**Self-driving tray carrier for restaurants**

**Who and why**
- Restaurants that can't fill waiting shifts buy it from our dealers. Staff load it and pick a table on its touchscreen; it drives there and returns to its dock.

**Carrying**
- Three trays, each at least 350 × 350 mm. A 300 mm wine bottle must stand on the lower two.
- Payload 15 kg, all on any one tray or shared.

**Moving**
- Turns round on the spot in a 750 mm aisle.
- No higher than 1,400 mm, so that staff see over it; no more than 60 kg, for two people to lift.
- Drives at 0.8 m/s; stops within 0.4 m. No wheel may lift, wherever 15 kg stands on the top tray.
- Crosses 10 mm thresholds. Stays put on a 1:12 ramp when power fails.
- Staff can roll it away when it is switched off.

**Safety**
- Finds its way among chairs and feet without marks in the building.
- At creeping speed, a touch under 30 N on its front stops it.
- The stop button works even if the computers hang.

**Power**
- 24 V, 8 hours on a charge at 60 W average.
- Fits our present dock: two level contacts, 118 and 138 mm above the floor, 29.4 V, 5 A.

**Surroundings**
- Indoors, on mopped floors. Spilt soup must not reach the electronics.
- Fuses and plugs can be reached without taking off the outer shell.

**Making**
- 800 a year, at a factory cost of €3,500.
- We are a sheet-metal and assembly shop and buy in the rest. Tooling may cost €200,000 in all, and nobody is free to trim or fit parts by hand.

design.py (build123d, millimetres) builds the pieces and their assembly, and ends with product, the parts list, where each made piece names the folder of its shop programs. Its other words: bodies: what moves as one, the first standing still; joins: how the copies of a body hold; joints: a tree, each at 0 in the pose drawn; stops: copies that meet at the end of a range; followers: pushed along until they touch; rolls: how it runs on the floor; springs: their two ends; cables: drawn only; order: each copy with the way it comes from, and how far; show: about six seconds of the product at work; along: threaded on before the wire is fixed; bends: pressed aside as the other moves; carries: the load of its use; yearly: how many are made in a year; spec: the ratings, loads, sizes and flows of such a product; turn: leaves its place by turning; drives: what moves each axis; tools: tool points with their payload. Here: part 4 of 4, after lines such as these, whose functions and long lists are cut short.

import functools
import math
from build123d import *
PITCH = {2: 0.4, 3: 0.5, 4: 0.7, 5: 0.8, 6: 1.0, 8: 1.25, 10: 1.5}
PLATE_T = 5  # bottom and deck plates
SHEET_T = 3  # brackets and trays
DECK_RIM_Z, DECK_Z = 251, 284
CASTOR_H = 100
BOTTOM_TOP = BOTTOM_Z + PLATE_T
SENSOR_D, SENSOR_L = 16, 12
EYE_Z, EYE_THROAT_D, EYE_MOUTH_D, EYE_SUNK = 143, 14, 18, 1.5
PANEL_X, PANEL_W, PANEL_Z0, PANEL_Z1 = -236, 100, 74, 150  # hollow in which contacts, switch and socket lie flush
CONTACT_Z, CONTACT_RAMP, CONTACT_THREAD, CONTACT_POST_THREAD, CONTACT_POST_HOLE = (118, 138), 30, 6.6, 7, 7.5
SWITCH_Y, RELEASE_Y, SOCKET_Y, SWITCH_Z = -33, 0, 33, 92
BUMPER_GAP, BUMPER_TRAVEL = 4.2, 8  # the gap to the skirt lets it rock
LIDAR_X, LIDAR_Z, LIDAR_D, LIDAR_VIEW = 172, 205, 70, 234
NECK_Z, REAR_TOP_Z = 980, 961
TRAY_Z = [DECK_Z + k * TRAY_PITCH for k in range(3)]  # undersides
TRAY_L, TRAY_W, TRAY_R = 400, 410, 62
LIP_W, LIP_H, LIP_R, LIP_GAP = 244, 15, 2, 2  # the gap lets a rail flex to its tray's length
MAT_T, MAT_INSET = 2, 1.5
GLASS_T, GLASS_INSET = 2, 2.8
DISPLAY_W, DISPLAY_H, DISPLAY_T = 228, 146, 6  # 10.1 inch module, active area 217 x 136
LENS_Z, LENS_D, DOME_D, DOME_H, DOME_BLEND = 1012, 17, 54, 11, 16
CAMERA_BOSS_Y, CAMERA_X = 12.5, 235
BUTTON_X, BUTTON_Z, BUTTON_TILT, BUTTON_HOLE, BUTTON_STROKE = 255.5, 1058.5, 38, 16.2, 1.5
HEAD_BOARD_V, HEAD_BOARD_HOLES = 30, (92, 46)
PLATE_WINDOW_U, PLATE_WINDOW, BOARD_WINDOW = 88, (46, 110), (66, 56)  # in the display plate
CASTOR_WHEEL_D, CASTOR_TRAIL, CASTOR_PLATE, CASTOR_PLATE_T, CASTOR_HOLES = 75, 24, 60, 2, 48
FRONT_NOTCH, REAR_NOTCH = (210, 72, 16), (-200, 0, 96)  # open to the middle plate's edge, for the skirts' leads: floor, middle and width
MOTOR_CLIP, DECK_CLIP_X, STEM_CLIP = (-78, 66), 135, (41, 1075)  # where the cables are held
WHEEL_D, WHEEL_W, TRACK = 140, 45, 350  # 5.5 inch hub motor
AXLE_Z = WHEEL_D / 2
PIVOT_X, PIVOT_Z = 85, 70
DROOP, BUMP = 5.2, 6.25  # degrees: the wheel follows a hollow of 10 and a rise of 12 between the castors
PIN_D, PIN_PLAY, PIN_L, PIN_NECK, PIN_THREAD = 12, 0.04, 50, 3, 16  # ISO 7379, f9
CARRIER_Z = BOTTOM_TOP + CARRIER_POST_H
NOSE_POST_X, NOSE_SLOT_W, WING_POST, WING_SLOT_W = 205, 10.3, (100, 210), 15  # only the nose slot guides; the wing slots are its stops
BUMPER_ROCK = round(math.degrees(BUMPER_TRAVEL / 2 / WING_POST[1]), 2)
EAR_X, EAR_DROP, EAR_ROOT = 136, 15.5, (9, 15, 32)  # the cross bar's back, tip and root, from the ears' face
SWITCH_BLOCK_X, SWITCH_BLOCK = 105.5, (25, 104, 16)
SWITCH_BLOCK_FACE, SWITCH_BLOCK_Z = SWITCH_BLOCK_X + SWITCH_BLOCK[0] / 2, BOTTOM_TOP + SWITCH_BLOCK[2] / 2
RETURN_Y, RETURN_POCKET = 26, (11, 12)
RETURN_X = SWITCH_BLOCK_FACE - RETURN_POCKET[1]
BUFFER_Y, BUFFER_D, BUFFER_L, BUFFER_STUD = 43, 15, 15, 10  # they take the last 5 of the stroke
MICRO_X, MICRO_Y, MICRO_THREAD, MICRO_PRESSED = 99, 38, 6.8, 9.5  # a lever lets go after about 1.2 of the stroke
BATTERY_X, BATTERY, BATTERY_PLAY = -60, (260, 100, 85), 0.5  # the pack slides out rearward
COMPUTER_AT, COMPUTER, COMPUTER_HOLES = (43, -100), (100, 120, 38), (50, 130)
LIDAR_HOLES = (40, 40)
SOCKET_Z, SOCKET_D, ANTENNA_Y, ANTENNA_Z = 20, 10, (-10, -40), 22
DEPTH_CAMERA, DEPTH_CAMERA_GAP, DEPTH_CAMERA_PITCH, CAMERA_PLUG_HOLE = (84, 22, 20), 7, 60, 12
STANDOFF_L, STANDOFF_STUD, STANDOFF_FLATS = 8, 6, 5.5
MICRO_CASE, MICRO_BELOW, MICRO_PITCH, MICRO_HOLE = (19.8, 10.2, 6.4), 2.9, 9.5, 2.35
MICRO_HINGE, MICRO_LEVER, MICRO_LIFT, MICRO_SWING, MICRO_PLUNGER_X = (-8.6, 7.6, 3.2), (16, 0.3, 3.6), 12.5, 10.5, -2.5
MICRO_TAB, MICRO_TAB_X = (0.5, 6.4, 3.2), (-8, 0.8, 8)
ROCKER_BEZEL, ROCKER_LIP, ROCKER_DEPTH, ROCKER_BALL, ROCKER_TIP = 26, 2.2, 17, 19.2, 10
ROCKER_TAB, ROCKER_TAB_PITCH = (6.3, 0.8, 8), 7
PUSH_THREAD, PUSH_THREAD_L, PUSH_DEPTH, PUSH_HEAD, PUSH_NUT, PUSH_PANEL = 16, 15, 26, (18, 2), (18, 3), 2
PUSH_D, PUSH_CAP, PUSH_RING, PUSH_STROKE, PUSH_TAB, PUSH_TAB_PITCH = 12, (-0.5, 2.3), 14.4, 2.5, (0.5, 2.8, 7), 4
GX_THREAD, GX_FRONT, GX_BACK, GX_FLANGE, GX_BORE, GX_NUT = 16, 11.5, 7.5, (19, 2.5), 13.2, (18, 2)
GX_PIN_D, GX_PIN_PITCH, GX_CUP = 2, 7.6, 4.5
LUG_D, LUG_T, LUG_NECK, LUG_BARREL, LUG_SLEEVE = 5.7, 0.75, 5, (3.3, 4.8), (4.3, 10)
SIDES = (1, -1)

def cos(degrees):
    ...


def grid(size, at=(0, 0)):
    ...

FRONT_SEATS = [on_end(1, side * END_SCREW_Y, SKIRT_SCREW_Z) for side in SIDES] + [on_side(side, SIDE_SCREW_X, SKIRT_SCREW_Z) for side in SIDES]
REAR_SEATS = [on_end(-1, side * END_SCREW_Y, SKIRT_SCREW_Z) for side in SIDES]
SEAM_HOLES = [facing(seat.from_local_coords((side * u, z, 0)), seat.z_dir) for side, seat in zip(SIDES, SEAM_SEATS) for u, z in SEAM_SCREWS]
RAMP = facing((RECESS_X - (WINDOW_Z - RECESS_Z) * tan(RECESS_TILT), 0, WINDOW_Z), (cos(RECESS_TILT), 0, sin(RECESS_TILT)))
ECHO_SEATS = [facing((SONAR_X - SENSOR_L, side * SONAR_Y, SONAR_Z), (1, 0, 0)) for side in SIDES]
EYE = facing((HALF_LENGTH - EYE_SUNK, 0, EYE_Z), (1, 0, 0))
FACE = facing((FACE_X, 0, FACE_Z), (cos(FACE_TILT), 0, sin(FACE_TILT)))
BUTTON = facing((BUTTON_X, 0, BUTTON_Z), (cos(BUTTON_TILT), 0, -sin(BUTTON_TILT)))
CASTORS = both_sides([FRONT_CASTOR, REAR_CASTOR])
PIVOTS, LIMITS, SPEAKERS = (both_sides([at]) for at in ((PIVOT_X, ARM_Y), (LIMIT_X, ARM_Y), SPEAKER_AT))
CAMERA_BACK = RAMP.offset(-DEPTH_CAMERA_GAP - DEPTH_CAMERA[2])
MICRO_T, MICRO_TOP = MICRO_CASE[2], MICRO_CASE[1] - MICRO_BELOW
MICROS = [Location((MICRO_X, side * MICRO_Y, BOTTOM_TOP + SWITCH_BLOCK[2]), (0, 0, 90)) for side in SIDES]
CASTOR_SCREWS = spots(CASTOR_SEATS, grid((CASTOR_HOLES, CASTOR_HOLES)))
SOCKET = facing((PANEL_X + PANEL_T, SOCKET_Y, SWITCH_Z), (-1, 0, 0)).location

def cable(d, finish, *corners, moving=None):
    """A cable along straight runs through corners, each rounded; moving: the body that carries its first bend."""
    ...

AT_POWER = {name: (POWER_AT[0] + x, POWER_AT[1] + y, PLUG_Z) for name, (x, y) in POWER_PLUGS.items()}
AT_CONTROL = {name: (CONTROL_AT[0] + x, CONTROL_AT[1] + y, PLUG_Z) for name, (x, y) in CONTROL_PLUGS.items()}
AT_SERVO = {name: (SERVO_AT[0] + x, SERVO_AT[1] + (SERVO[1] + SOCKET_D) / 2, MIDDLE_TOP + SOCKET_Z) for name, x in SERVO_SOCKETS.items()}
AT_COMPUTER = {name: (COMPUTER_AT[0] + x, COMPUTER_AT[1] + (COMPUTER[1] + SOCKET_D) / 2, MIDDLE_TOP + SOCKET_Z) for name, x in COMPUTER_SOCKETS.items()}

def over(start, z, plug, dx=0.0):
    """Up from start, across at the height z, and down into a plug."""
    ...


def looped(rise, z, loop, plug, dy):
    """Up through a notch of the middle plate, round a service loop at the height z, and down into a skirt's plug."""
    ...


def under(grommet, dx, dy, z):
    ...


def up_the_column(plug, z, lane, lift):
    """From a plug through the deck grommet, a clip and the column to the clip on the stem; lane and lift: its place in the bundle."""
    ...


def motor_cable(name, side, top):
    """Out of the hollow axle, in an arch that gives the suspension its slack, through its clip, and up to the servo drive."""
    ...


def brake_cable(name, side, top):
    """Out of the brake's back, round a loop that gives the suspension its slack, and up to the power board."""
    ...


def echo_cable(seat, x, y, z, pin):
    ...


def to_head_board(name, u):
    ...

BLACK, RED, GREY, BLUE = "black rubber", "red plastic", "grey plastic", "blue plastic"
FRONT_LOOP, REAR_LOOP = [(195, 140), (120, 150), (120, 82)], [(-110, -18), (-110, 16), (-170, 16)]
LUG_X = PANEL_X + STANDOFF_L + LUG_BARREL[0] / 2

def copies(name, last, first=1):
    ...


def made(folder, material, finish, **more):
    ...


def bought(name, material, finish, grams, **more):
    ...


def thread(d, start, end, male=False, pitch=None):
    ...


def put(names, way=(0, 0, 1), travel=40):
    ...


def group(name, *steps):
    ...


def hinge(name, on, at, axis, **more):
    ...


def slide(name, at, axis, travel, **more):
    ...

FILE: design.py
STEEL, STRONG_STEEL, WHITE = "mild steel S235", "structural steel S355", "#ecece6 plastic"
HUB_MOTOR = "servo hub motor 5.5 inch, 24 V 150 W, 5 N m, with 1024-line encoder, Hall sensors and spring-applied brake 4 N m (20 W to lift, 3 W to hold)"
CASTOR = "swivel castor, top plate 60 x 60, 75 x 25 polyurethane, 100 high, 75 kg"
SONAR = "ultrasonic ranging module, 40 kHz, 5 V 0.1 W, with two 16 mm transducers in silicone boots"
MICROSWITCH = "subminiature microswitch with lever, 20 x 10, 5 A, solder"
LIDAR = "scanning lidar, 360 degrees, 25 m, 5 V 2.5 W"
TOUCH_DISPLAY = "10.1 inch touch display 1280 x 800 with bonded cover glass, 12 V 4 W"
STOP_BUTTON = "latching stop button 16 mm, red, 2 NC, 3 A"
RELEASE_BUTTON = "panel push button 16 mm, latching, flush, 3 A, lit 24 V"
MAIN_SWITCH = "round rocker switch, hole 23, on-off, 16 A 250 V"
CHARGE_SOCKET = "GX aviation connector, 16 mm panel socket, 2 pins, 125 V, 7 A"
RING_TERMINAL = "crimp ring terminal M3, red, 0.5-1.5 mm2"
STANDOFF = bought("male-female hexagon standoff M3 x 8 + 6, 5.5 across flats, brass", "brass", "brass", 1.78,
                  threads=[thread(3, (0, 0, -1.5 * PITCH[3]), (0, 0, -STANDOFF_STUD), True), thread(3, (0, 0, STANDOFF_L), (0, 0, STANDOFF_L - STANDOFF_STUD))])
# Machine screws have a threadlocking patch, which isn't drawn
SCREWS = {
    "ISO10642 M6x10": ["Fork screw"], "ISO10642 M5x20": ["Column screw"], "ISO10642 M4x12": ["Stem screw"], "ISO10642 M4x8": ["Rail screw"], "ISO10642 M3x30": ["Deck cover screw"],
    "ISO4762 M8x60": ["Stop screw"], "ISO4762 M6x20": ["Castor arm screw"], "ISO4762 M6x16": ["Deck plate screw"], "ISO4762 M6x12": ["Lower post screw", "Upper post screw"], "ISO4762 M5x16": ["Axle cap screw"],
    "ISO4762 M4x5": ["Spring peg"], "ISO4762 M3x6": ["Speaker screw"], "ISO4762 M2x12": ["Bumper switch screw"],
    "ISO7380 M6x30": ["Carrier screw"], "ISO7380 M6x16": ["Bottom screw"], "ISO7380 M6x12": ["Castor screw"],
    "ISO7380 M5x10": ["Castor bracket screw", "Seam bracket screw", "Foot cross screw"], "ISO7380 M5x8": ["Foot screw"],
    "ISO7380 M4x12": ["Switch block screw"], "ISO7380 M4x10": ["Keeper screw"], "ISO7380 M4x8": ["Contact screw", "Clip screw"], "ISO7380 M4x6": ["Unit screw", "Strap screw"],
    "ISO7380 M3x8": ["Display plate screw"], "ISO7380 M3x6": ["Board screw", "Lidar screw", "Depth camera screw", "Terminal screw", "Head computer screw", "Head cover screw"],
    "TAPPING 3.9x16": ["Liner screw"], "TAPPING 2.9x19": ["Neck screw"], "TAPPING 2.9x13": ["Chin screw"], "TAPPING 2.9x9.5": ["Bezel screw", "Bumper screw"],
    "TAPPING 2.2x6.5": ["Neck camera screw", "Echo board screw"],
}
WHEELS = ("left", "right")
CORNERS = ("front left", "front right", "rear left", "rear right")
UP, DOWN, AHEAD, ASTERN = (0, 0, 1), (0, 0, -1), (1, 0, 0), (-1, 0, 0)


def stator_parts(k):
    return [f"Motor stator-{k}", f"Motor winding-{k}", f"Motor encoder-{k}", f"Motor brake-{k}", *copies("Motor bearing inner ring", 2 * k, 2 * k - 1)]


def rotor_parts(k):
    return [f"Motor rotor-{k}", f"Motor brake disc-{k}", f"Tyre-{k}", *copies("Motor bearing outer ring", 2 * k, 2 * k - 1)]


def rocker_parts(k):
    screws = [name for kind in ("Axle cap", "Castor arm", "Castor") for name in copies(f"{kind} screw", 4 * k, 4 * k - 3)]
    return [f"Swing arm-{k}", f"Axle cap-{k}", f"Castor arm-{k}", f"Castor plate-{k}", *screws, *copies("Pivot bush", 2 * k, 2 * k - 1), *stator_parts(k)]


def arm_steps(k, name):
    """Rocker and fork are pinned together on the bench."""
    outward, inward = (0, SIDES[k - 1], 0), (0, -SIDES[k - 1], 0)
    return [group(f"{name} arm", put(f"Swing arm-{k}"), put(f"Pivot bush-{2 * k - 1}", (0, 1, 0)), put(f"Pivot bush-{2 * k}", (0, -1, 0)), put(f"Pivot sleeve-{k}", outward, 50), put(f"Pivot fork-{k}", DOWN, 50),
                  put(f"Pivot shim-{k}", outward), put(f"Pivot pin-{k}", outward, 80), put(f"Pivot washer-{k}", inward), put(f"Pivot nut-{k}", inward),
                  put(f"Castor arm-{k}"), put(copies("Castor arm screw", 4 * k, 4 * k - 3))), put(f"@{name} arm", UP, 80)]


def stop_steps(k, name):
    return [put(f"Stop sleeve-{k}", UP, 80), group(f"{name} stop cap", put(f"Stop cap-{k}"), put(f"Stop washer-{k + 2}", DOWN)), put(f"@{name} stop cap"), put(f"Stop screw-{k}", UP, 80)]


def castor_steps(k, name):
    return [group(f"{name} castor bracket", put(f"Castor bracket-{k}"), put(copies("Castor nut", 4 * k, 4 * k - 3)), put(copies("Lower post", 2 * k, 2 * k - 1)),
                  put(copies("Bottom screw", 2 * k, 2 * k - 1), DOWN)), put(f"@{name} castor bracket", UP, 80)]


def castor_screw_steps():
    """Each screw rises beside the wheel, and moves in under its hole."""
    asides = [math.copysign(CASTOR_HOLES * cos(45), y - cy) - (y - cy) for k, (_, y) in enumerate(CASTOR_SCREWS) for cy in [CASTORS[k // 4][1]]]
    return [{"put": [f"Castor screw-{k}"], "path": [[0, 0, -14], [0, round(aside, 1), 0], [0, 0, -CASTOR_H]]} for k, aside in enumerate(asides, 1)]


def sonar_steps(k):
    pair = (2 * k, 2 * k - 1)
    return [put([f"Echo board-{k}", *copies("Ultrasonic transducer", *pair), *copies("Transducer boot", *pair)], ASTERN), put(copies("Echo board screw", *pair), ASTERN)]


def clip_steps(names, first, way=UP):
    last = first + len(names) - 1
    return [put(names, way), put(copies("Clip washer", last, first), way), put(copies("Clip screw", last, first), way)]


def from_the_trays(name, first, each):
    """Copies that go on the front column's inner face, and as many on the rear one's."""
    return [put(copies(name, first + each - 1, first), ASTERN), put(copies(name, first + 2 * each - 1, first + each), AHEAD)]


def tray_steps(k):
    """A tray enters between its spacers with the round heels of its lips first: the top one from below, the others from above."""
    rails = [*from_the_trays("Tray rail", 2 * k - 1, 1), *from_the_trays("Rail screw", 4 * k - 3, 2), *from_the_trays("Lip spacer", 4 * k - 3, 2)]
    brackets = [*from_the_trays("Tray bracket", 2 * k - 3, 1), *from_the_trays("Tray bracket screw", 8 * k - 15, 4)] if k > 1 else []
    tray = [{"put": [f"Tray-{k}"], "path": [[0, 0, 2 * LIP_H * (1 if k < 3 else -1)], [0, -TRAY_W - 40, 0]]},
            put(copies("Lip screw", 4 * k - 2, 4 * k - 3), AHEAD, 15), put(copies("Lip screw", 4 * k, 4 * k - 1), ASTERN, 15)]
    # The service opening gives the driver room for the lowest rails' screws, so its lid follows them.
    lid = [group("lid", put("Service lid-1"), put("Lid gasket-1", DOWN)), put("@lid"), put(copies("Deck cover screw", 8))]
    return [*rails, *(lid + tray, brackets + tray, tray + brackets)[k - 1], put(f"Mat-{k}")]


product = {
    "name": "Restaurant delivery robot",
    "yearly": 800,
    "pieces": {
        "Front skirt": made("front_skirt", "ABS", WHITE),
        "Rear skirt": made("rear_skirt", "ABS", WHITE),
        "Bumper": made("bumper", "ABS", "#77787a plastic"),
        "Slot liner": made("slot_liner", "ABS", "#0c0c0d plastic"),
        "Deck cover": made("deck_cover", "ABS", WHITE),
        "Service lid": made("service_lid", "aluminium 5052-H32", "aluminium"),
        "Lid gasket": made("lid_gasket", "foam", "black foam"),  # closed cells
        "Pane gasket": made("pane_gasket", "foam", "black foam"),

        "Column seal": made("column_seal", "rubber EPDM", "black rubber"),
        "Front column": made("front_column", "aluminium 6063-T6", "#ecece6 paint"),
        "Rear column": made("rear_column", "aluminium 6063-T6", "#ecece6 paint"),
        "Column cap": made("column_cap", "ABS", WHITE),
        "Tray": made("tray", "aluminium 5052-H32", "black paint"),
        "Mat": made("mat", "leather", "#41322d leather"),
        "Tray rail": made("tray_rail", STEEL, "black paint"),
        "Tray bracket": made("tray_bracket", STEEL, "black paint"),
        "Bezel": made("bezel", "ABS", WHITE),
        "Chin": made("chin", "ABS", WHITE),
        "Head cover": made("head_cover", "ABS", WHITE),
        "Head stem": made("head_stem", STRONG_STEEL, "zinc steel"),
        "Display plate": made("display_plate", STEEL, "zinc steel"),
        "Bottom plate": made("bottom_plate", STEEL, "zinc steel"),
        "Middle plate": made("middle_plate", STEEL, "zinc steel"),
        "Deck plate": made("deck_plate", STEEL, "black paint"),
        "Lower post": made("lower_post", "free-cutting steel 11SMnPb30", "zinc steel"),
        "Front post": made("front_post", "free-cutting steel 11SMnPb30", "zinc steel"),
        "Upper post": made("upper_post", "free-cutting steel 11SMnPb30", "zinc steel"),
        "Castor bracket": made("castor_bracket", STEEL, "zinc steel"),
        "Seam bracket": made("seam_bracket", STEEL, "zinc steel"),
        "Column foot": made("column_foot", STEEL, "zinc steel"),
        "Battery strap": made("battery_strap", STEEL, "zinc steel"),
        "Battery keeper": made("battery_keeper", STEEL, "zinc steel"),
        "Battery pad": made("battery_pad", "foam", "black foam"),
        "Lidar mount": made("lidar_mount", STEEL, "black paint"),
        "Swing arm": made("swing_arm", "aluminium 6061-T6", "aluminium"),
        "Castor arm": made("castor_arm", STEEL, "zinc steel"),
        "Axle cap": made("axle_cap", STEEL, "zinc steel"),
        "Pivot fork": made("pivot_fork", STEEL, "zinc steel"),
        "Stop washer": made("stop_washer", "rubber NR", "black rubber"),
        "Stop sleeve": made("stop_sleeve", STEEL, "zinc steel"),
        "Pivot sleeve": made("pivot_sleeve", "bearing steel 100Cr6", "steel"),
        "Bumper carrier": made("bumper_carrier", STEEL, "zinc steel"),
        "Carrier post": made("carrier_post", "brass C360", "brass"),
        "Bumper spring": made("bumper_spring", "spring steel", "steel"),
        "Switch block": made("switch_block", "aluminium 6061-T6", "aluminium"),
        "Charge contact": made("charge_contact", "brass C360", "nickel"),
        "Power board": made("power_board", "FR4", "green"),
        "Controller board": made("controller_board", "FR4", "green"),
        # A hub motor's laminations, magnets, covers, bearing balls and brake are drawn as a few solids
        "Motor stator": bought(HUB_MOTOR, "steel", "steel", 985),
        "Motor winding": bought(HUB_MOTOR, "copper", "copper", 300),
        "Motor encoder": bought(HUB_MOTOR, "FR4", "green plastic", 8),
        "Motor bearing inner ring": bought(HUB_MOTOR, "steel", "steel", 10),
        "Motor bearing outer ring": bought(HUB_MOTOR, "steel", "steel", 20),
        "Motor rotor": bought(HUB_MOTOR, "aluminium", "black paint", 850),
        "Motor brake": bought(HUB_MOTOR, "steel", "zinc steel", 780),
        "Motor brake disc": bought(HUB_MOTOR, "aluminium", "dark grey paint", 35),
        "Tyre": bought(HUB_MOTOR, "rubber", "black rubber", 250),
        "Castor plate": bought(CASTOR, "zinc steel", "zinc steel", 100),
        "Castor fork": bought(CASTOR, "zinc steel", "zinc steel", 150),
        "Castor wheel": bought(CASTOR, "polyurethane", "dark grey rubber", 85),
        "Castor nut": {"bought": "CLINCH M6"},
        "Keeper nut": {"bought": "CLINCH M4"},
        "Pivot bush": bought("flanged sintered bush 16 x 22 x 16, flange 28 x 3", "sintered bronze", "bronze", 23.6),
        "Pivot pin": bought("shoulder screw 12 x 50, M10, ISO 7379, 12.9", "alloy steel 12.9", "blackened steel", 67, threads=[thread(10, (0, 0, -PIN_NECK), (0, 0, -PIN_THREAD), True)]),
        "Pivot shim": bought("shim ring 12 x 18 x 1, steel, DIN 988", "steel", "steel", 1.11),
        "Pivot washer": {"bought": "ISO7089 M10"},
        "Pivot nut": {"bought": "ISO7040 M10"},
        "Stop cap": bought("large or penny washer ISO7093 M8, 24 x 2, zinc steel", "steel", "zinc steel", 6.23),
        "Carrier washer": bought("large or penny washer M6, 25 x 1.5, zinc steel", "steel", "zinc steel", 5.4),
        "Bumper buffer": bought("rubber bump stop 15 x 15, one stud M4 x 10", "rubber", "black rubber", 5, threads=[thread(4, (0, 0, 0), (0, 0, -BUFFER_STUD), True)]),
        "Bumper switch": bought(MICROSWITCH, "pbt", "black plastic", 1.3),
        "Bumper switch terminals": bought(MICROSWITCH, "brass", "silver-plated", 0.28),
        "Bumper switch lever": bought(MICROSWITCH, "stainless steel 301", "stainless steel", 0.15),
        "Battery": bought("lithium-ion battery pack 24 V 30 Ah 720 Wh, 42 cells 21700, with 40 A protection board and thermistor", "plastic", "#1f5fc4 plastic", 3600),
        "Speaker": bought("voice loudspeaker 40 x 40 x 20, 4 ohm 3 W", "steel", "black paint", 45),
        "Servo drive": bought("two-channel hub servo drive 24 V, 15 A a channel, CAN, with a quick-stop input", "aluminium", "black paint", 420),
        "Navigation computer": bought("fanless navigation computer 12 V 20 W, Wi-Fi and 4G", "aluminium", "dark grey paint", 600, threads=[thread(6, (COMPUTER[0] / 2, y, ANTENNA_Z), (COMPUTER[0] / 2 + 6, y, ANTENNA_Z), True, 0.75) for y in ANTENNA_Y]),
        "Antenna": bought("stub antenna, SMA", "plastic", "black plastic", 6, threads=[thread(6, (0, 0, 0), (0, 0, 7), pitch=0.75)]),
        "Standoff": STANDOFF,
        "Head standoff": STANDOFF,
        "Contact post": STANDOFF,
        "Lip spacer": bought("round spacer M3 x 2, bore 3.2, outside 6, nylon", "pa6", "black plastic", 0.046),
        "Neck washer": {"bought": "ISO7089 M3"},
        "Clip washer": {"bought": "ISO7089 M4"},
        "Motor cable clip": bought("nylon P-clip 6 mm, 10 wide, M4, black", "pa6", "black plastic", 0.65, flexible=True),
        "Harness clip": bought("nylon P-clip 8 mm, 10 wide, M4, black", "pa6", "black plastic", 0.75, flexible=True),
        "Column grommet": bought("rubber grommet for a 16 mm hole, 16 x 12, 2.5 mm panel", "rubber", "black rubber", 1.3),
        "Grommet": bought("rubber grommet for a 30 mm hole, 30 x 24, 4 mm panel", "rubber", "black rubber", 3.5),
        "Deck grommet": bought("rubber grommet for a 30 mm hole, 30 x 24, 5 mm panel", "rubber", "black rubber", 4),
        "Lidar base": bought(LIDAR, "plastic", "black plastic", 120, threads=[thread(3, (x, y, 0), (x, y, 6)) for x, y in grid(LIDAR_HOLES)]),
        "Lidar head": bought(LIDAR, "plastic", "black plastic", 70),
        "Depth camera": bought("depth camera, USB, 5 V 2 W", "aluminium", "black plastic", 55, threads=[thread(3, (side * DEPTH_CAMERA_PITCH / 2, 0, 0), (side * DEPTH_CAMERA_PITCH / 2, 0, 6)) for side in SIDES]),
        "Camera pane": bought("cover glass 88 x 28 x 1.5, round corners, anti-reflection coated for infrared", "glass", "clear", 8.6),
        "Ultrasonic transducer": bought(SONAR, "aluminium", "dark grey paint", 2.5),
        "Transducer boot": bought(SONAR, "silicone", "black rubber", 0.7),
        "Echo board": bought(SONAR, "FR4", "blue plastic", 6),
        "Range sensor": bought("infrared range sensor 16 mm, 5 V 0.1 W", "plastic", "black plastic", 3),
        "Ring terminal": bought(RING_TERMINAL, "copper, tinned", "tin", 0.42),
        "Ring terminal sleeve": bought(RING_TERMINAL, "pvc", "red plastic", 0.08),
        "Main switch": bought(MAIN_SWITCH, "pa6", "black plastic", 6),
        "Main switch rocker": bought(MAIN_SWITCH, "pc", "black plastic", 2.5),
        "Release button body": bought(RELEASE_BUTTON, "stainless steel 304", "stainless steel", 13.7, threads=[thread(PUSH_THREAD, (0, 0, 0), (0, 0, -PUSH_THREAD_L), True, 1)]),
        "Release button": bought(RELEASE_BUTTON, "stainless steel 304", "stainless steel", 2.3),
        "Release button nut": bought(RELEASE_BUTTON, "brass, nickel plated", "nickel", 2.4, threads=[thread(PUSH_THREAD, (0, 0, -PUSH_PANEL), (0, 0, -PUSH_PANEL - PUSH_NUT[1]), pitch=1)]),
        "Charge socket": bought(CHARGE_SOCKET, "zinc alloy, nickel plated", "nickel", 9.6, threads=[thread(GX_THREAD, (0, 0, 0), (0, 0, GX_FRONT), True, 1)]),
        "Charge socket insert": bought(CHARGE_SOCKET, "phenolic", "black plastic", 1.2),
        "Charge socket pins": bought(CHARGE_SOCKET, "brass, silver plated", "brass", 0.91),
        "Charge socket nut": bought(CHARGE_SOCKET, "brass, nickel plated", "nickel", 1.4, threads=[thread(GX_THREAD, (0, 0, GX_NUT[1]), (0, 0, 2 * GX_NUT[1]), pitch=1)]),
        "Touch glass": bought(TOUCH_DISPLAY, "glass", "#0b0c12 plastic", 230),
        "Display": bought(TOUCH_DISPLAY, "steel", "steel", 260),
        "Head computer": bought("Android single-board computer 12 V 6 W", "FR4", "green plastic", 55),
        "Neck camera": bought("board camera with M12 lens, USB, 5 V 1 W", "plastic", "black plastic", 9),
        "Stop button body": bought(STOP_BUTTON, "brass, nickel plated", "nickel", 16, threads=[thread(16, (0, 0, 0), (0, 0, -14), True, 1)]),
        "Stop button": bought(STOP_BUTTON, "plastic", "#a01a2a plastic", 2),
        "Stop button nut": bought("panel nut M16 x 1", "brass", "nickel", 3, threads=[thread(16, (0, 0, 0), (0, 0, 3), pitch=1)]),
        **{name: {"bought": size} for size, names in SCREWS.items() for name in names},
        "Skirt screw": {"bought": "ISO10642 M4x8", "finish": "#ecece6 paint"},
        "Lip screw": {"bought": "ISO7380 M3x8", "finish": "zinc steel"},
        "Tray bracket screw": {"bought": "ISO4762 M4x8", "finish": "blackened steel"},
    },
    "bodies": {
        "frame": ["Bottom plate-1"],
        **{f"{name} carrier": rocker_parts(k) for k, name in enumerate(WHEELS, 1)},
        **{f"{name} wheel": rotor_parts(k) for k, name in enumerate(WHEELS, 1)},
        **{f"{name} swivel": [f"Castor fork-{k}"] for k, name in enumerate(CORNERS, 1)},
        **{f"{name} castor wheel": [f"Castor wheel-{k}"] for k, name in enumerate(CORNERS, 1)},
        "bumper": ["Bumper-1", "Bumper carrier-1", *copies("Bumper screw", 6), *copies("Spring peg", 2)],
        **{f"{name} bumper switch": [f"Bumper switch lever-{k}"] for k, name in enumerate(WHEELS, 1)},
        "lidar": ["Lidar head-1"],
        "stop button": ["Stop button-1"],
        "main switch": ["Main switch rocker-1"],
        "release button": ["Release button-1"],
    },
    "joins": [
        *[[f"Pivot bush-{k}", f"Swing arm-{(k + 1) // 2}", "press"] for k in range(1, 5)],
        *[[f"Castor nut-{k}", f"Castor bracket-{(k + 3) // 4}", "press"] for k in range(1, 9)],
        *[[name, "Battery strap-1", "press"] for name in copies("Keeper nut", 2)],
        *[[f"Mat-{k}", f"Tray-{k}", "glue"] for k in range(1, 4)],
        *[[f"Lip spacer-{k}", f"Tray rail-{(k + 1) // 2}", "glue"] for k in range(1, 13)],
        *[[name, "Bottom plate-1", "glue"] for name in copies("Stop washer", 2)],
        *[[f"Stop washer-{k + 2}", f"Stop cap-{k}", "glue"] for k in (1, 2)],
        ["Battery pad-1", "Battery strap-1", "glue"],
        ["Battery pad-2", "Battery keeper-1", "glue"],
        *[[name, "Deck cover-1", "glue"] for name in copies("Column seal", 2)],
        ["Lid gasket-1", "Service lid-1", "glue"],
        ["Range sensor-1", "Front skirt-1", "glue"],
        ["Pane gasket-1", "Front skirt-1", "glue"],
        ["Camera pane-1", "Pane gasket-1", "glue"],
        ["Touch glass-1", "Bezel-1", "glue"],  # by a frame of adhesive tape, which isn't drawn
        ["Column cap-1", "Rear column-1", "glue"],
        ["Main switch-1", "Rear skirt-1", "snap"],
        ["Charge socket insert-1", "Charge socket-1", "crimp"],  # within the bought socket
    ],
    "joints": [
        # The floor sets a rocker: as its drive wheel rises, its castor drops.
        *[hinge(f"{name} suspension", "frame", (x, y, PIVOT_Z), (0, 1, 0), range=[-DROOP, BUMP], moves=f"{name} carrier", holds_by="load") for name, (x, y) in zip(WHEELS, PIVOTS)],
        *[hinge(f"{name} wheel", f"{name} carrier", (0, side * TRACK / 2, AXLE_Z), (0, 1, 0)) for name, side in zip(WHEELS, SIDES)],
        *[hinge(f"{name} swivel", on, (x, y, CASTOR_H), UP) for name, on, (x, y) in zip(CORNERS, ("left carrier", "right carrier", "frame", "frame"), CASTORS)],
        *[hinge(f"{name} castor wheel", f"{name} swivel", (x - CASTOR_TRAIL, y, CASTOR_WHEEL_D / 2), (0, 1, 0)) for name, (x, y) in zip(CORNERS, CASTORS)],
        # A touch on a corner or a flank rocks the bumper about its nose post, with the far wing on its stop.
        slide("bumper", (NOSE_POST_X, 0, CARRIER_Z), ASTERN, {"slide": [0, BUMPER_TRAVEL], "turn": [-BUMPER_ROCK, BUMPER_ROCK]}, type="turn-slide", about=list(UP), after={"bumper.slide": BUMPER_TRAVEL / 2}),
        *[hinge(f"{name} bumper switch", "frame", (place * Pos(MICRO_HINGE)).position, DOWN, range=[-MICRO_PRESSED, MICRO_SWING - MICRO_PRESSED]) for name, place in zip(WHEELS, MICROS)],
        hinge("lidar", "frame", (LIDAR_X, 0, LIDAR_Z), UP),  # the bought unit spins it by itself
        slide("stop button", BUTTON.origin, -BUTTON.z_dir, [0, BUTTON_STROKE]),
        hinge("main switch", "frame", (PANEL_X, SWITCH_Y, SWITCH_Z), (0, 1, 0), range=[0, 2 * ROCKER_TIP]),
        slide("release button", (PANEL_X, RELEASE_Y, SWITCH_Z), AHEAD, [0, PUSH_STROKE]),
    ],
    "stops": [
        *[{"joint": f"{name} suspension", "at": -DROOP, "between": [f"Swing arm-{k}", f"Stop washer-{k}"]} for k, name in enumerate(WHEELS, 1)],
        *[{"joint": f"{name} suspension", "at": BUMP, "between": [f"Swing arm-{k}", f"Stop washer-{k + 2}"]} for k, name in enumerate(WHEELS, 1)],
        *[{"joint": "bumper.slide", "at": at, "between": ["Bumper carrier-1", "Carrier post-2"]} for at in (0, BUMPER_TRAVEL)],
    ],
    "bends": [[name, "Bumper carrier-1"] for name in copies("Bumper buffer", 2)],
    "followers": [{"joint": f"{name} bumper switch", "between": [f"Bumper switch lever-{k}", "Bumper carrier-1"], "toward": -1} for k, name in enumerate(WHEELS, 1)],
    "springs": [
        *[{"copy": f"Bumper spring-{k}", "from": ["frame", [RETURN_X, side * RETURN_Y, SWITCH_BLOCK_Z]], "to": ["bumper", [EAR_X, side * RETURN_Y, SWITCH_BLOCK_Z]]} for k, side in enumerate(SIDES, 1)],
    ],
    # 0.8 m/s on a 140 mm tyre is 655 degrees a second. The servo drive brakes at 1.2 m/s2, and at 1.6 in a quick stop; with 15 kg on top the rear castors stay down to 1.8.
    # Lidar and sonar slow the robot to 0.2 m/s near obstacles; the bumper is for what they miss at that speed. The drive then also stops when a push adds 1.75 N m to the motors' torque, except on mapped ramps. Mapped thresholds and ramps are taken at 0.3 m/s.
    "drives": [{"joint": f"{name} wheel", "by": [f"Motor stator-{k}", f"Motor rotor-{k}"], "rated": 5, "peak": 9, "speed": 655, "brake": True} for k, name in enumerate(WHEELS, 1)],
    "rolls": {"along": [1, 0, 0], "wheels": [*[[f"{name} wheel", f"Tyre-{k}"] for k, name in enumerate(WHEELS, 1)], *[[f"{name} castor wheel", f"Castor wheel-{k}"] for k, name in enumerate(CORNERS, 1)]]},
    "tools": [{"on": "Tray-3", "at": [0, 0, TRAY_Z[2] + SHEET_T + MAT_T], "payload_kg": 15}],
    "carries": [{"on": [f"Mat-{k}"], "newtons": 150} for k in range(1, 4)],
    # Rails. Battery, 24 V 30 Ah, 40 A: battery cable to the power board, then
    #   24 V drives, 12.5 A rated and 22.5 A peak: a 30 A fuse, the 35 A relays K1 and K2 in series, drive cable to the servo drive;
    #     a motor cable (three phases, encoder and Hall sensors) to each hub motor
    #   24 V logic, 2.6 A, and 4 A while the brakes lift: a 5 A fuse of its own and the main switch; it feeds the three converters, the relays' coils
    #     and, through the 8 A relay K3 and a brake cable each, both brakes; the driver U5 in their return lifts each with 20 W and then holds it with 3
    #   12 V, 2.3 A: converter U2, cable to the navigation computer, which feeds lidar and depth camera by USB and drives the two speakers
    #   12 V, 1 A: converter U3, cable up the front column to the head computer, which feeds display and neck camera
    #   5 V, 0.3 A: converter U4; link cable to the controller board, which feeds and reads two ultrasonic modules, the range sensor and two bumper switches
    # The controller closes K1, which charges the drive's capacitors through a PTC thermistor. If the drive's voltage follows within a second it closes K2 and K3,
    #   and if not it opens K1 again. It reads the voltage behind each relay to find a welded contact.
    # One contact of the stop button makes the drive brake to rest, in 0.5 s, and tells the controller. The other starts the timer U1 on the power board, which drops
    #   all relays after 1.1 s whatever the controller does: the drives are cut and the brakes close. The computers stay on. A broken lead reads as a stop.
    # The release button on the rear panel lifts both brakes and keeps the relays open, so that the robot can be pushed; it is fed ahead of the main switch.
    #   At a tenth of the charge the controller switches U2 and U3 off, which keeps a reserve for this; the plug-in charger feeds it too.
    # The controller commands the servo drive by CAN and talks to the navigation computer by a serial cable.
    # Dock contacts and charge socket, 29.4 V 5 A, each have their own 7.5 A fuse, blocking diodes and sense line; the cord's voltage also holds all relays open.
    # Each skirt's leads end in one keyed plug, under the service lid. A cable's cores are drawn as one cord, without its plug
    "cables": [
        cable(7, RED, (BATTERY_X - BATTERY[0] / 2, 42, 108), *over((-213, 42, 108), 232, AT_POWER["battery"])),
        cable(4, RED, *looped((PANEL_X + ROCKER_DEPTH + ROCKER_TAB[2] - 3, SWITCH_Y, SWITCH_Z + ROCKER_TAB_PITCH / 2), 218, REAR_LOOP, AT_POWER["panel"], 2)),
        cable(3, BLUE, *looped((PANEL_X + PUSH_DEPTH + PUSH_TAB[2] - 2, RELEASE_Y, SWITCH_Z + PUSH_TAB_PITCH + PUSH_TAB[1] / 2), 223, REAR_LOOP, AT_POWER["panel"], 12)),
        *[cable(3, colour, (LUG_X, -LUG_NECK - LUG_SLEEVE[1], z), *looped((LUG_X, y, z), top, REAR_LOOP, AT_POWER["panel"], pin))
          for colour, z, y, top, pin in ((BLACK, CONTACT_Z[0], -42, 213, -4), (RED, CONTACT_Z[1], -26, 209, -8))],
        cable(4, BLACK, (SOCKET * Pos(0, 0, -GX_BACK - GX_CUP)).position, *looped((-207, SOCKET_Y, SWITCH_Z), 204, REAR_LOOP, AT_POWER["panel"], -14)),
        cable(7, RED, *over(AT_POWER["drive"], 230, AT_SERVO["power"])),
        *[brake_cable(name, side, top) for name, side, top in zip(WHEELS, SIDES, (215, 219))],
        *[motor_cable(name, side, top) for name, side, top in zip(WHEELS, SIDES, (216, 208))],
        cable(4, RED, *over(AT_POWER["computer"], 229, AT_COMPUTER["power"])),
        cable(5, GREY, *over(AT_POWER["control"], 203, AT_CONTROL["power"])),
        cable(3, BLUE, *over(AT_CONTROL["can"], 198, AT_SERVO["can"])),
        cable(3, BLUE, *over(AT_CONTROL["serial"], 205, AT_COMPUTER["serial"])),
        cable(3.5, BLACK, (LIDAR_X - LIDAR_D / 2, 0, LIDAR_Z + 7), *over((115, 0, LIDAR_Z + 7), LIDAR_Z + 7, AT_COMPUTER["lidar"])[1:]),
        cable(4, BLACK, CAMERA_BACK.origin, CAMERA_BACK.offset(-20).origin, *over((132, -14, 176), 206, AT_COMPUTER["camera"])),
        echo_cable(ECHO_SEATS[0], 216, 77, 211, 4),
        echo_cable(ECHO_SEATS[1], 216, 69, 204, 0),
        cable(2.5, GREY, EYE.offset(-SENSOR_L).origin, (222, 0, EYE_Z), *looped((222, FRONT_NOTCH[1], EYE_Z), 200, FRONT_LOOP, AT_CONTROL["front"], -4)),
        *[cable(2, BLACK, (MICRO_X + MICRO_BELOW + MICRO_TAB[1], y, z), (117, y, z), (117, y, 125), *over(under(1, 5, side * 5, 125), 210 + 3 * k, AT_CONTROL[f"bumper {k}"]))
          for k, side in enumerate(SIDES, 1) for y, z in [(side * MICRO_Y + MICRO_TAB_X[1], BOTTOM_TOP + SWITCH_BLOCK[2] + MICRO_T / 2)]],
        *[cable(2.5, BLACK, (x + 14, y, BOTTOM_TOP + 7), (x + 25, y, BOTTOM_TOP + 7), (x + 25, y, 148), *over(under(0, 6, 3 * side, 148), 198 + 2 * side, AT_COMPUTER["speakers"], 2 * side)) for (x, y), side in zip(SPEAKERS, SIDES)],
        cable(4, BLUE, *up_the_column(AT_COMPUTER["head"], 218, -2, -0.35), *to_head_board("data", 62)),
        cable(4, RED, *up_the_column(AT_POWER["head"], 224, 2, -0.35), *to_head_board("power", 68)),
        cable(3, BLACK, *up_the_column(AT_POWER["stop"], 234, 0, 2.5), (226, 4.3, STEM_CLIP[1] + 22), BUTTON.from_local_coords((4.3, 3, -24))),
        cable(2.5, BLACK, (CAMERA_X - 1, -8, LENS_Z + 11), (CAMERA_X - 1, -8, LENS_Z + 18), (228, -17, 1045), (228, -17, 1088), (238, -46, 1110), *to_head_board("camera", -62)),
        cable(1, "#c8781e plastic", FACE.from_local_coords((-PLATE_WINDOW_U, HEAD_BOARD_V + 6, -GLASS_T - DISPLAY_T)), *to_head_board("display", -PLATE_WINDOW_U)[1:]),
    ],
    "order": [
        put("Bottom plate-1"), put(copies("Stop washer", 2)),
        *[step for k, name in enumerate(WHEELS, 1) for step in arm_steps(k, name)], put(copies("Fork screw", 4), DOWN),
        *[step for k, name in enumerate(WHEELS, 1) for step in stop_steps(k, name)], put(copies("Front post", 4)), put(copies("Bottom screw", 8, 5), DOWN),
        *[step for k, name in enumerate(CORNERS[2:], 1) for step in castor_steps(k, name)], put(copies("Castor bracket screw", 8)),
        put(copies("Seam bracket", 2)), put(copies("Seam bracket screw", 4)),
        # Motors and castors go in from below, and come out that way; a castor's fork is swung aside for each screw.
        *[put(stator_parts(k) + rotor_parts(k), DOWN, 120) for k in (1, 2)], put(copies("Axle cap", 2), DOWN), put(copies("Axle cap screw", 8), DOWN), *clip_steps(copies("Motor cable clip", 2), 1),
        *[put([f"Castor {part}-{k}" for part in ("plate", "fork", "wheel")], DOWN, 80) for k in range(1, 5)], *castor_screw_steps(),
        put(copies("Carrier post", 3)), group("carrier", put("Bumper carrier-1"), put(copies("Spring peg", 2), ASTERN)), put("@carrier", UP, 130), put(copies("Carrier washer", 3)), put(copies("Carrier screw", 3)),
        group("switch block", put("Switch block-1"), put(copies("Bumper buffer", 2) + copies("Bumper spring", 2), AHEAD)), {"put": ["@switch block"], "path": [[-60, 0, 0], [0, 0, 130]]},
        put(copies("Switch block screw", 2), DOWN), *[put([f"Bumper switch{part}-{k}" for part in ("", " lever", " terminals")]) for k in (1, 2)], put(copies("Bumper switch screw", 4)),
        put(copies("Speaker", 2)), put(copies("Speaker screw", 8)),
        group("strap", put("Battery strap-1"), put(copies("Keeper nut", 2), AHEAD, 15), put("Battery pad-1", ASTERN, 15)), put("@strap", UP, 130), put(copies("Strap screw", 4)),
        group("sensor mount", put("Lidar mount-1"), put("Depth camera-1", CAMERA_BACK.z_dir), put(copies("Depth camera screw", 2), -CAMERA_BACK.z_dir, 15), put(["Lidar base-1", "Lidar head-1"]), put(copies("Lidar screw", 4), DOWN)),
        group("electronics deck", put("Middle plate-1"), put(copies("Grommet", 2)), put(copies("Upper post", 6)), put(copies("Upper post screw", 6), DOWN), put(copies("Standoff", 10)),
              put(["Power board-1", "Controller board-1"]), put(copies("Board screw", 10)), put(["Servo drive-1", "Navigation computer-1"]), put(copies("Antenna", 2), AHEAD, 15), put("@sensor mount"), put(copies("Unit screw", 12))),
        put("@electronics deck"), put(copies("Lower post screw", 8)), put("Slot liner-1", UP, 60),
        group("front column", put("Front column-1"), put("Column grommet-1", ASTERN), put("Column foot-1", ASTERN), put(copies("Foot cross screw", 2), ASTERN)),
        group("rear column", put("Rear column-1"), put("Column foot-2", AHEAD), put(copies("Foot cross screw", 4, 3), AHEAD)),
        group("columns", put("Deck plate-1"), put("Deck grommet-1"), put("@front column"), put("@rear column"), put(copies("Column screw", 8), DOWN), put(copies("Foot screw", 4))),
        put("@columns"), put(copies("Deck plate screw", 6) + copies("Liner screw", 4)), *clip_steps(["Harness clip-1"], 3),
        group("front skirt", put("Front skirt-1"), *sonar_steps(1), *sonar_steps(2), put("Range sensor-1", ASTERN), put("Pane gasket-1", -RAMP.z_dir, 15), put("Camera pane-1", -RAMP.z_dir, 15)),
        put("@front skirt", AHEAD, 280),
        put("Battery-1", ASTERN, 330), group("keeper", put("Battery keeper-1"), put("Battery pad-2", AHEAD)), {"put": ["@keeper"], "path": [[0, 0, PLATE_T + 1], [-60, 0, 0]]}, put(copies("Keeper screw", 2), ASTERN),
        group("rear skirt", put("Rear skirt-1"), put(copies("Charge contact", 2), ASTERN), put(copies("Contact screw", 4) + copies("Contact post", 2), AHEAD),
              *[put([f"Ring terminal-{k}", f"Ring terminal sleeve-{k}"], AHEAD) for k in (1, 2)], put(copies("Terminal screw", 2), AHEAD), put(["Main switch-1", "Main switch rocker-1"], ASTERN),
              put(["Release button body-1", "Release button-1"], ASTERN), put("Release button nut-1", AHEAD),
              put(["Charge socket-1", "Charge socket insert-1", "Charge socket pins-1"], AHEAD), put("Charge socket nut-1", ASTERN)), put("@rear skirt", ASTERN, 280),
        *[put(f"Skirt screw-{k}", seat.z_dir) for k, seat in enumerate(FRONT_SEATS + REAR_SEATS + SEAM_HOLES, 1)],
        put("Bumper-1", AHEAD, 260), put(copies("Bumper screw", 6), DOWN, 30),
        group("deck cover", put("Deck cover-1"), put(copies("Column seal", 2), DOWN)), put("@deck cover", UP, NECK_Z - DECK_RIM_Z + 20),
        put("Head stem-1", UP, 140), put(copies("Stem screw", 4), ASTERN), *clip_steps(["Harness clip-2"], 4, AHEAD), put("Column cap-1"),
        *[step for k in range(1, 4) for step in tray_steps(k)],
        group("chin", put("Chin-1"), put("Neck camera-1", ASTERN), put(copies("Neck camera screw", 2), ASTERN), put(["Stop button body-1", "Stop button-1"], BUTTON.z_dir), put("Stop button nut-1", -BUTTON.z_dir)), put("@chin", AHEAD, 80), put("Chin screw-1", ASTERN),
        group("screen", put("Bezel-1"), put(["Touch glass-1", "Display-1"], FACE.z_dir), put("Display plate-1", -FACE.z_dir), put(copies("Bezel screw", 4) + copies("Head standoff", 4), -FACE.z_dir),
              put("Head computer-1", -FACE.z_dir), put(copies("Head computer screw", 4), -FACE.z_dir)), put("@screen", FACE.z_dir, 60), put(copies("Display plate screw", 4), -FACE.z_dir, 15),
        put("Head cover-1", ASTERN, 110), put(copies("Head cover screw", 4), -FACE.z_dir, 60), put(copies("Neck washer", 4), ASTERN), put(copies("Neck screw", 4), ASTERN),
    ],
    "show": [
        {"move": {"roll": 600, "lidar": 720}, "seconds": 2},
        {"move": {"roll": 760, "lidar": 1080}, "seconds": 1},
        {"move": {"bumper.slide": BUMPER_TRAVEL / 2, "lidar": 1170}, "seconds": 0.2},
        {"move": {"bumper.turn": BUMPER_ROCK, "lidar": 1260}, "seconds": 0.2},
        {"move": {"bumper.slide": BUMPER_TRAVEL, "bumper.turn": 0, "lidar": 1350}, "seconds": 0.2},
        {"move": {"bumper.slide": 0, "lidar": 1620, **{f"{name} swivel": 180 for name in CORNERS}}, "seconds": 0.8},
        {"move": {"roll": 0, "lidar": 2340}, "seconds": 2},
    ],
    "spec": {"grams": 45000, "volts": 24, "watts": 60, "run_hours": 8},
}
